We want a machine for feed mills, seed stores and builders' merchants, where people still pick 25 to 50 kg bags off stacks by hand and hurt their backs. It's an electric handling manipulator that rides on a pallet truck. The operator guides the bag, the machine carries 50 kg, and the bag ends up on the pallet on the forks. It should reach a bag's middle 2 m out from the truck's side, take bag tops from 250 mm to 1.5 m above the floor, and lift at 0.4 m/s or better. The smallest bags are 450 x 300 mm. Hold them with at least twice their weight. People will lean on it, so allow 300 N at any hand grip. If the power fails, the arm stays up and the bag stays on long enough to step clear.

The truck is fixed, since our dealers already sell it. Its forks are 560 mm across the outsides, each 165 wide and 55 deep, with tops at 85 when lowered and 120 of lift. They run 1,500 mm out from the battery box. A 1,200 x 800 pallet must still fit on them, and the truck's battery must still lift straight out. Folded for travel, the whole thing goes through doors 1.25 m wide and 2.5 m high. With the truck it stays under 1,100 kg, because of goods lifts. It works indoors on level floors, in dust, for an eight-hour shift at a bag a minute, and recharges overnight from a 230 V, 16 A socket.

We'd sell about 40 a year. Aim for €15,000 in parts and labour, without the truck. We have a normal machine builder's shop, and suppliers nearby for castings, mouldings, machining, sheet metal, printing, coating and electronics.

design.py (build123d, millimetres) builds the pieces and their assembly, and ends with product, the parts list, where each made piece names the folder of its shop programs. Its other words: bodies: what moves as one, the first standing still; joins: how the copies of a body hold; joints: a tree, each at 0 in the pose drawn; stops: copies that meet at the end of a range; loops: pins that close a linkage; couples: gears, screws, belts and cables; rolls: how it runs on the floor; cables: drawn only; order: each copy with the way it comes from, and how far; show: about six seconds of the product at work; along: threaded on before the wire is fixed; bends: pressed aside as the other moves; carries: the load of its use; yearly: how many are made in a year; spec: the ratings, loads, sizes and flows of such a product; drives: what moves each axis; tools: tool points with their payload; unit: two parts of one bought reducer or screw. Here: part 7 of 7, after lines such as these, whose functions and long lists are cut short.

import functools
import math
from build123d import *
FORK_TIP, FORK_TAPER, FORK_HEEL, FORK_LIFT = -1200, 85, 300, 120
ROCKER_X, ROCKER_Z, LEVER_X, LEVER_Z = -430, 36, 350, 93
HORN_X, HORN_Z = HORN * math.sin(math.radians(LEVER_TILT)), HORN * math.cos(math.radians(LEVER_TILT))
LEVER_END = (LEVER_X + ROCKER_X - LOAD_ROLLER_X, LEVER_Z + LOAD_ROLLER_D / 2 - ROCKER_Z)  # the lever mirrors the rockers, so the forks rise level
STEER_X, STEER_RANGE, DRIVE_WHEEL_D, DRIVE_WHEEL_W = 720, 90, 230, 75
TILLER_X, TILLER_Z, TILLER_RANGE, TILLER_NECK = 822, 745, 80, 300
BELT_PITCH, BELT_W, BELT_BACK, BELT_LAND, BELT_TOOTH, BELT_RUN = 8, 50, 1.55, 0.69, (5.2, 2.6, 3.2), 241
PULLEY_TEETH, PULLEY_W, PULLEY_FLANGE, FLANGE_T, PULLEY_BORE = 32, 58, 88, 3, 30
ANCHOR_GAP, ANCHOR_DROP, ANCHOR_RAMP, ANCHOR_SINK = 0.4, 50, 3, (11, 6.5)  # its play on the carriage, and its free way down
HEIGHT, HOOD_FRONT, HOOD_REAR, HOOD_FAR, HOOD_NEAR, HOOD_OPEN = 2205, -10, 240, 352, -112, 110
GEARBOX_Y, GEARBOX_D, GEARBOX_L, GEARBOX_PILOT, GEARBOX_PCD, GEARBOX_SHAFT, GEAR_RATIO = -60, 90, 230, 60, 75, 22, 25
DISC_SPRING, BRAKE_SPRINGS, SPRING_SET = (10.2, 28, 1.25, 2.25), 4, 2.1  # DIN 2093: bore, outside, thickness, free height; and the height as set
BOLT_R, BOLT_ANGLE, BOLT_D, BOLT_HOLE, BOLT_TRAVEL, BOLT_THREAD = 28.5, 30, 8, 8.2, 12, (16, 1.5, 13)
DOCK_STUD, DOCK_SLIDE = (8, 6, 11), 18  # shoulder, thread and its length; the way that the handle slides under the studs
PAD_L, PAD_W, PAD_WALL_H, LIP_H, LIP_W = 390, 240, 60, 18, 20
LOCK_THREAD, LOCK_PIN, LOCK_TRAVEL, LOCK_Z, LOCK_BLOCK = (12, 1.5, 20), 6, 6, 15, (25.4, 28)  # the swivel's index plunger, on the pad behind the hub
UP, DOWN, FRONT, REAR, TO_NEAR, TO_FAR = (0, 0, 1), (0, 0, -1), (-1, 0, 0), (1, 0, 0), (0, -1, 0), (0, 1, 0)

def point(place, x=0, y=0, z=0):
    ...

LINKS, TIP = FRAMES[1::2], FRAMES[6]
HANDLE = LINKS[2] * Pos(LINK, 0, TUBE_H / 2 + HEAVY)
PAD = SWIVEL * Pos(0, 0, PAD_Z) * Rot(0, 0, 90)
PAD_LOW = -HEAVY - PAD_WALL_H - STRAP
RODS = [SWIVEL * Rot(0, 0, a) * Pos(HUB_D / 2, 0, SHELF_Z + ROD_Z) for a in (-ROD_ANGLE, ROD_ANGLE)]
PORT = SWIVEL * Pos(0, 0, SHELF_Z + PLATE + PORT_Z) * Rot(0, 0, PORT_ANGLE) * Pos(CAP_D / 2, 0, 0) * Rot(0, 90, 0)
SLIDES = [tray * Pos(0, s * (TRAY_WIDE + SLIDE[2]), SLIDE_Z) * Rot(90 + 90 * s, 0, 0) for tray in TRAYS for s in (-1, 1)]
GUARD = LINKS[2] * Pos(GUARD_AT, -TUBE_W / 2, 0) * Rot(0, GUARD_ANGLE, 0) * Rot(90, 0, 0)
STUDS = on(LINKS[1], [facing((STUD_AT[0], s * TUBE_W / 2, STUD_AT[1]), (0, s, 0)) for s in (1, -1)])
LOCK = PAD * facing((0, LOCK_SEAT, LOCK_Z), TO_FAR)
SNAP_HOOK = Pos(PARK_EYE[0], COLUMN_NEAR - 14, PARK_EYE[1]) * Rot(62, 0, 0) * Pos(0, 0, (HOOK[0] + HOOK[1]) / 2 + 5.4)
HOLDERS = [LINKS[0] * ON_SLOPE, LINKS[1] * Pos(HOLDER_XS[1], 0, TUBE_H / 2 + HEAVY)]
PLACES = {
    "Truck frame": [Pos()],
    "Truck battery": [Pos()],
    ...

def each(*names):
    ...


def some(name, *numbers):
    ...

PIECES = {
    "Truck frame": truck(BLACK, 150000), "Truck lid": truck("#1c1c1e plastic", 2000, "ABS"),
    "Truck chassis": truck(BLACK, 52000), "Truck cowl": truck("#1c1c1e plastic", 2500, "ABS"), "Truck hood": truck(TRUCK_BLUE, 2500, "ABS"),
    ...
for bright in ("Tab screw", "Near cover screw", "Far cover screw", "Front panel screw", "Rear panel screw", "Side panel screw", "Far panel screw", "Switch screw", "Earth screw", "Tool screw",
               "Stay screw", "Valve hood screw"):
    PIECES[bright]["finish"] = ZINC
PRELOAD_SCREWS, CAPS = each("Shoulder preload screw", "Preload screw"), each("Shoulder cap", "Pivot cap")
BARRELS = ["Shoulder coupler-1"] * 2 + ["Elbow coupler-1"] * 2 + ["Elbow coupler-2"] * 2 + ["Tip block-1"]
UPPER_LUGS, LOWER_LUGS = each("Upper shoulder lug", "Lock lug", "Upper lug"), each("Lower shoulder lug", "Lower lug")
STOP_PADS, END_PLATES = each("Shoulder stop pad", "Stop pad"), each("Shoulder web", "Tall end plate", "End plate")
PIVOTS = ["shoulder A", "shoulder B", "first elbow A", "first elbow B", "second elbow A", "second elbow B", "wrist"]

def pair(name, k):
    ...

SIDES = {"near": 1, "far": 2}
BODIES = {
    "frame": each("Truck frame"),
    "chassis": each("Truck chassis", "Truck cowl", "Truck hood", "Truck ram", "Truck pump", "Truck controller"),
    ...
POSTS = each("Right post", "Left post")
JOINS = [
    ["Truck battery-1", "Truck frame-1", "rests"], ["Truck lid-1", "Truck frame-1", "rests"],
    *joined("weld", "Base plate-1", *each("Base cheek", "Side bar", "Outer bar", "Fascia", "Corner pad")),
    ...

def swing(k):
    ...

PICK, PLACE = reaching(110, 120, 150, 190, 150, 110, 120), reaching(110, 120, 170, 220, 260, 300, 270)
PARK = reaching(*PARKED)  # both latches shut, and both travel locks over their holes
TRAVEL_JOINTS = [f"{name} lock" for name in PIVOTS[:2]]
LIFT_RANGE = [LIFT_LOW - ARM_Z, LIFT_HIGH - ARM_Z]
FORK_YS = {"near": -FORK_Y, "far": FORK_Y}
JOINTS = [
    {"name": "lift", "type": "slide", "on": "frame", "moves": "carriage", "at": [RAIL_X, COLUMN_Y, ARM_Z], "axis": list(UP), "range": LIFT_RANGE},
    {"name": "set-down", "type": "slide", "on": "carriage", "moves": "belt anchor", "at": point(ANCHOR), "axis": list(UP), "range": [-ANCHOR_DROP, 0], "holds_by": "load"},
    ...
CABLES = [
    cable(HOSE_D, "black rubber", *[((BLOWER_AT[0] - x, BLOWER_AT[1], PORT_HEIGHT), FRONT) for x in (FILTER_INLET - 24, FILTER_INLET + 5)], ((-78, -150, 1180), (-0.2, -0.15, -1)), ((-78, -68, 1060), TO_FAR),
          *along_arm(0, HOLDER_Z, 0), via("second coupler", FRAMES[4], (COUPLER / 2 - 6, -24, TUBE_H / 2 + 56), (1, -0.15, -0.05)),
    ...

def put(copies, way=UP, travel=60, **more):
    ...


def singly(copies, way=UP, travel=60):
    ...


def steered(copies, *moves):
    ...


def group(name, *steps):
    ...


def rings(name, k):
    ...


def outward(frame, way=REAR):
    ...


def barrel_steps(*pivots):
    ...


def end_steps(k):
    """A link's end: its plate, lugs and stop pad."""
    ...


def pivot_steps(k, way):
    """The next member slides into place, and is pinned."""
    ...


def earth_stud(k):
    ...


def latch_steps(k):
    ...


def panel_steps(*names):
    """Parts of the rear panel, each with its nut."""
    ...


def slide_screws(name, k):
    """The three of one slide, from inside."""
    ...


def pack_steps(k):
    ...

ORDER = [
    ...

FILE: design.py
    group("carriage", put("Carriage plate"), put([UPPER_LUGS[0], LOWER_LUGS[0], "Chain tab-1"], FRONT), put("Carriage rib", FRONT), put("Lift seat", REAR), put([END_PLATES[0]], TO_FAR, 100), put([STOP_PADS[0]], TO_FAR, 100)),
    put("@carriage", FRONT, 150), put("Block screw", FRONT, 30), put("Guide screw", FRONT), put(each("Slack switch", "Set-down switch"), FRONT), put("Cover shoe", FRONT), put("Shoe screw", FRONT, 80),
    put("Chain end", FRONT), put("Chain screw", TO_FAR, 20),
    group("column cover", put("Column cover"), put("Parking eye", TO_NEAR, 20), put("Parking eye nut", TO_FAR, 20), steered(each("Snap hook"), outward(SNAP_HOOK, (0, 0, -8.5)), outward(SNAP_HOOK, (-40, 0, 0)))),
    put("@column cover", FRONT, 260), steered(each("Slot cover"), (0, 10, 0), (40, 0, 0), (0, 150, 0)), put("Front brush", FRONT, 80), put("Rear brush", REAR, 200),
    put(each("Tab screw") + ["Stay screw-2"], FRONT, 20), put(each("Near cover screw") + ["Stay screw-1"], TO_NEAR, 20), put("Far cover screw", TO_FAR, 20),
    group("balancer", put("Balancer bracket"), put("Balancer", TO_NEAR), put("Balancer screw", TO_FAR, 20)),
    put("@balancer", TO_NEAR, 120), put("Balancer bracket screw", UP, 160), put("Balancer bracket nut", DOWN, 20),
    group("head cover", put("Head cover"), put("Pulley guard", DOWN, 160)),
    put("@head cover", UP, 160), put(some("Head cover screw", 1, 2), FRONT, 20), put(some("Head cover screw", 3, 4), REAR, 20),

    group("gear plate", put("Gear plate"), put(each("Servo drive", "Braking resistor", "Safety relay", "Converter", "Contactor", "Fuse", "Branch fuses", "Thermostat", "Standoff"), FRONT, 20),
          put("Unit screw", FRONT, 20), put("Control board", FRONT, 20), put("Board screw", FRONT, 20), put(["Interlock bush-2"], FRONT, 20)),
    group("valve box", put("Valve bracket"), put("Release valve", TO_FAR, 100), put("Valve screw", TO_NEAR, 20), put(each("Filter", "Filter lid"), TO_NEAR, 30), put("Gauge", TO_NEAR, 20)),
    group("valve hood", put("Valve hood"), put("Gland", UP, 20), put("Gland nut", DOWN, 10)),
    group("roof", put("Cabinet roof"), *earth_stud(0)), group("front panel", put("Front panel"), *earth_stud(1)), group("far panel", put("Far panel"), *earth_stud(3)),
    group("rear panel", put("Rear panel"), *earth_stud(2), *panel_steps("Stop button", "Reset button", "Sounder"), put(each("Silencer", "Fan"), FRONT), put("Silencer nut", REAR, 20), put("Fan screw", REAR, 20), put(["Interlock bush-1"], REAR, 20)),
    group("shelf", put("Battery shelf"), put(pair("Slide wall", 1))),
    group("cabinet", put("Cabinet floor"), put(pair("Slide wall", 0)), *singly(POSTS, UP, 90), put("@shelf", UP, 820), put("Cabinet deck", UP, 580), put("@roof"), put("Riser bush", UP, 20), put("Lifting eye", UP, 30),
          *[steered(some("Lifting eye nut", k), (0, 0, -30), (0, 100 * s, 0), (-150 * s, 0, 0)) for k, s in ((1, 1), (2, -1))],
          *[step for k, slide in enumerate(SLIDES) for step in (put(some("Slide outer", k + 1), FRONT, 300), slide_screws("Slide screw", k))],
          steered(["@gear plate"], (-70, 0, 0), (0, -500, 0)),
          *[steered(some(name, k, k + 2), (-140, 0, 0), (0, y, 0)) for name in ("Gear plate washer", "Gear plate screw") for k, y in ((1, -200), (2, 200))],
          put("Blower mount", UP, 20), put("Blower", FRONT, 250), steered(each("Blower screw"), (0, 0, 205), (-250, 0, 0)), put("Check valve", UP, 40),
          put("Charger", FRONT, 200), steered(each("Charger screw"), (0, 0, 230), (-250, 0, 0)), put("@valve box"), put(each("Roof bush", "Hose bush"), DOWN, 20), steered(each("Valve box screw"), (0, 0, -20), (0, -100, 0), (-300, 0, 0)),
          put("@valve hood", TO_NEAR, 180), put("Valve hood screw", UP, 170), put("@rear panel", REAR), put("Rear panel screw", REAR, 20), put("@far panel", TO_FAR), put("Far panel screw", TO_FAR, 20)),
    put("Cabinet spacer"), put("@cabinet", TO_NEAR, 520), put("Column bush", TO_NEAR, 25),
    *[steered(some(name, k, k + 2), (0, 0, 120), (0, y, 0), (-400, 0, 0)) for name in ("Floor washer", "Floor screw") for k, y in ((1, 100), (2, -100))],
    pack_steps(0), pack_steps(1),
    put("@battery pack 1", FRONT, 320), put("@battery pack 2", FRONT, 320), put("Lead plug", DOWN, 25),
    group("side panel", put("Side panel"), put("Main switch", TO_FAR, 30), put("Switch screw", TO_NEAR, 20), put("Switch knob", TO_NEAR, 30), put("Earth screw", TO_NEAR, 20), put("Earth nut", TO_FAR, 20),
          put("Charging inlet", TO_NEAR), put("Charging inlet nut", TO_FAR), put("Recessed pull", TO_NEAR, 30)),
    put("@side panel", TO_NEAR, 80), put("Side panel screw", TO_NEAR, 20), put("@front panel", FRONT), put("Front panel screw", FRONT, 20),

    barrel_steps(0, 1), barrel_steps(2, 3), barrel_steps(4, 5), barrel_steps(6),
    group("link 1", put("Bottom strap"), *singly(each("Link cheek", "Link bulkhead", "Lower liner", "Upper liner"), UP, 220), put("Top strap"), *end_steps(1), *end_steps(2), put(["Hose holder-1"]), put(pair("Holder screw", 0), outward(HOLDERS[0], UP), 90),
          *latch_steps(0), *[put([copy], outward(place, UP), 20) for copy, place in zip(each("Bumper"), PLACES["Bumper"])]),
    group("link 2", put("Middle tube"), put("Holder pad"), put("Stud sleeve", outward(STUDS[0], UP)), *end_steps(3), *end_steps(4), put(["Hose holder-2"]), put(pair("Holder screw", 1), UP, 90),
          *[put(some("Latch stud", k + 1) + some("Stud tip", k + 1), outward(stud, UP), 20) for k, stud in enumerate(STUDS)]),
    group("brake", put("Brake plate"), put(pair("Brake lining", 0)), put(pair("Brake lining", 1), DOWN)),
    group("link 3", put("Outer tube"), put(each("Handle dock", "Clip stud")), put("Hose guard", outward(GUARD, UP)), *end_steps(5), *end_steps(6), put("Handle stud", UP, 20), *latch_steps(1),
          put(each("Handle lead clip", "Latch lead clip"), UP, 20), put("Clip nut", UP, 20)),
    *pivot_steps(0, TO_FAR), *pivot_steps(1, outward(LINKS[0])),
    put("Lock plate", UP, 20), put("Cap washer", UP, 10), put("Shoulder preload screw", UP, 50), put(each("Travel lock body", "Travel lock pin"), UP, 30),
    *[step for k in range(2, 7) for step in (*pivot_steps(k, outward(LINKS[(k - 1) // 2])), put([PRELOAD_SCREWS[k]], DOWN, 40))],
    put(pair("Brake disc", 0), DOWN, 30), put("@brake", DOWN, 30), put(pair("Brake disc", 1), DOWN, 10),
    *[put(pair("Disc spring", k), DOWN, 10) for k in range(BRAKE_SPRINGS)], put("Brake washer", DOWN, 10), put("Wing screw", DOWN, 40),
    group("handle lid", put("Handle lid"), put(each("Suction button", "Handle stop"), outward(HANDLE, TO_NEAR), 40), put(each("Suction button nut", "Handle stop nut"), outward(HANDLE, TO_FAR), 40)),
    group("handle", put("Handle body"), put("Handle gland", outward(HANDLE, FRONT), 20), steered(each("Handle gland nut"), outward(HANDLE, (10, 0, 0)), outward(HANDLE, (0, -50, 0))),
          put("Load cell", outward(HANDLE), 70), put("Control grip", outward(HANDLE), 50), put("Enabling strip", DOWN, 10), put("Cell screw", UP, 30),
          put("@handle lid", outward(HANDLE, TO_NEAR), 40), put("Lid screw", outward(HANDLE, TO_NEAR), 20)),
    steered(["@handle"], outward(HANDLE, (-DOCK_SLIDE, 0, 0)), (0, 0, 80)), put("Thumb screw", UP, 20),
    put("Tool pilot", outward(TIP), 20), put("Tool flange", outward(TIP), 30), put("Flange screw", outward(TIP), 30), put("Flange peg", UP, 20),
    group("pad", put("Pad top"), put("Lock block"), *singly(each("Pad wall"), DOWN), put("Pad grid", DOWN), put("Pad lip", DOWN)),
    # The spindle goes into the lower bearing while a tube through the hub backs its inner ring; the upper bearing is pressed on both rings at once, over a stepped anvil
    group("swivel", put("Hub"), put(rings("Swivel", 1), UP, 70), put("Spindle", DOWN, 90), put("Bearing sleeve", UP, 70), put(rings("Swivel", 2), UP, 40), put("Circlip", UP, 20),
          *[put([f"Handle rod-{k + 1}"], outward(rod), 20) for k, rod in enumerate(RODS)], put("Rod pin", UP, 60)),
    group("swivel cap", put("Swivel cap"), put("Swivel seal", DOWN, 20), put("Test plug", UP, 20)),
    group("suction head", put("Tool disc"), put("Tool shelf", outward(TIP)), put("@swivel", DOWN, 20), put("@swivel cap", UP, 30), put("Hub screw", UP, 70), put("Hose tail", outward(PORT, UP), 20),
          *[put([f"Handle grip-{k + 1}"], outward(rod), 60) for k, rod in enumerate(RODS)], put("Grip washer", DOWN, 10), put("Grip screw", DOWN, 50),
          put("@pad", DOWN, 20), put("Pad screw", DOWN, 100), put(each("Lock body", "Lock pin"), outward(LOCK, UP), 30)),
    put("@suction head", outward(TIP), 60), put("Tool screw", outward(TIP), 45),
    put("Truck battery", UP, 620), steered(each("Truck lid"), (0, 0, 40), (0, -800, 0)),
]


product = {
    "name": "Mobile picking manipulator, 50 kg, on an electric pallet truck",
    "yearly": 40,
    "pieces": PIECES,
    "bodies": BODIES,
    "joins": JOINS,
    "joints": JOINTS,
    "stops": [
        *[{"joint": "lift", "at": at, "between": ["Carriage plate-1", buffer]} for at, buffer in zip(LIFT_RANGE, each("Buffer"))],
        {"joint": "set-down", "at": 0, "between": ["Belt anchor-1", "Lift seat-1"]}, {"joint": "set-down", "at": -ANCHOR_DROP, "between": ["Guide screw-1", "Carriage plate-1"]},
        *[{"joint": name, "at": at, "between": [BARRELS[k], STOP_PADS[k]]} for k, name in enumerate(PIVOTS) for at in swing(k)],
        *[{"joint": "fork lift", "at": at, "between": ["Truck chassis-1", "Truck frame-1"]} for at in (0, FORK_LIFT)],
        *[{"joint": "steering", "at": at, "between": ["Truck drive unit-1", "Truck chassis-1"]} for at in (-STEER_RANGE, STEER_RANGE)],
        *[{"joint": "tiller", "at": at, "between": ["Truck tiller-1", "Truck drive unit-1"]} for at in (0, TILLER_RANGE)],
    ],
    "loops": [
        {"between": ["chassis", "lift lever"], "type": "slot", "along": list(REAR), "at": [LEVER_END[0], 0, LEVER_END[1]], "axis": list(TO_FAR)},
        *[{"between": [f"{side} push rod", "lift lever"], "at": [LEVER_X + HORN_X, y, LEVER_Z - HORN_Z], "axis": list(TO_FAR)} for side, y in FORK_YS.items()],
    ],
    "couples": [
        {"follows": "pulley", "drive": "lift", "ratio": 360 / (PULLEY_TEETH * BELT_PITCH), "between": ["Pulley-1", "Belt clamp-1"], "belt": "Belt-1"},
        {"follows": "idler", "drive": "pulley", "between": ["Idler-1", "Pulley-1"], "belt": "Belt-1"},
        {"follows": "rotor", "drive": "pulley", "ratio": GEAR_RATIO, "between": ["Gearbox input-1", "Gearbox output-1"], "unit": True},
    ],
    "bends": [["Front brush-1", UPPER_LUGS[0]], ["Front brush-1", LOWER_LUGS[0]], ["Rear brush-1", "Carriage plate-1"]],
    "drives": [
        {"joint": "lift", "by": ["Motor case-1", "Motor rotor-1"], "rated": 1835, "peak": 3900, "speed": 512, "brake": True},
        {"joint": "drive wheel", "by": ["Truck drive unit-1", "Truck drive wheel-1"], "rated": 90, "peak": 250, "speed": 690, "brake": True},
        {"joint": "fork lift", "by": ["Truck ram-1", "Truck ram rod-1"], "rated": 19600, "peak": 24000, "speed": 32, "brake": True},  # held by a check valve
    ],
    "tools": [{"on": "Pad grid-1", "at": point(PAD, z=PAD_LOW - LIP_H), "payload_kg": 50}],
    "rolls": {"along": list(REAR), "driven_by": "drive wheel",
              "wheels": [["drive wheel", "Truck drive wheel-1"], *[[f"{side} {name}", f"Truck {name}-{k}"] for side, k in SIDES.items() for name in ("caster wheel", "load roller")],
                         *[[f"base roller {k + 1}", copy] for k, copy in enumerate(each("Base roller"))]]},
    "cables": CABLES,
    "order": ORDER,
    "show": [
        {"move": {**PICK, "lift": -400, "swivel lock": LOCK_TRAVEL}, "seconds": 1.1},
        {"move": {"pad swivel": 90, "lift": -650}, "seconds": 0.5},
        {"move": {"swivel lock": 0}, "seconds": 0.2},
        {"move": {"lift": 150}, "seconds": 0.9},
        {"move": PLACE, "seconds": 1.1},
        {"move": {"lift": -600}, "seconds": 0.8},
        {"move": {"lift": 200}, "seconds": 0.7},
        {"move": PARK, "seconds": 1.1},
        {"move": {name: BOLT_TRAVEL for name in TRAVEL_JOINTS}, "seconds": 0.2},
        {"move": {"fork lift": FORK_LIFT / 3, "tiller": 40}, "seconds": 0.6},
        {"move": {"drive wheel": 150, "steering": 15}, "seconds": 0.9},
    ],
    "carries": [{"on": ["Pad grid-1"], "newtons": 490}],
    "spec": {"grams": 940000, "size": [None, None, HEIGHT], "volts": 48, "watts": 1600,
             "loads": [{"on": copy, "newtons": 300, "way": list(DOWN)} for copy in ("Handle grip-1", "Control grip-1")],
             "flows": [{"of": "air", "bar": 0.25, "in": point(PAD, z=-20), "out": point(PORT, z=35), "bore": 18}]},
}
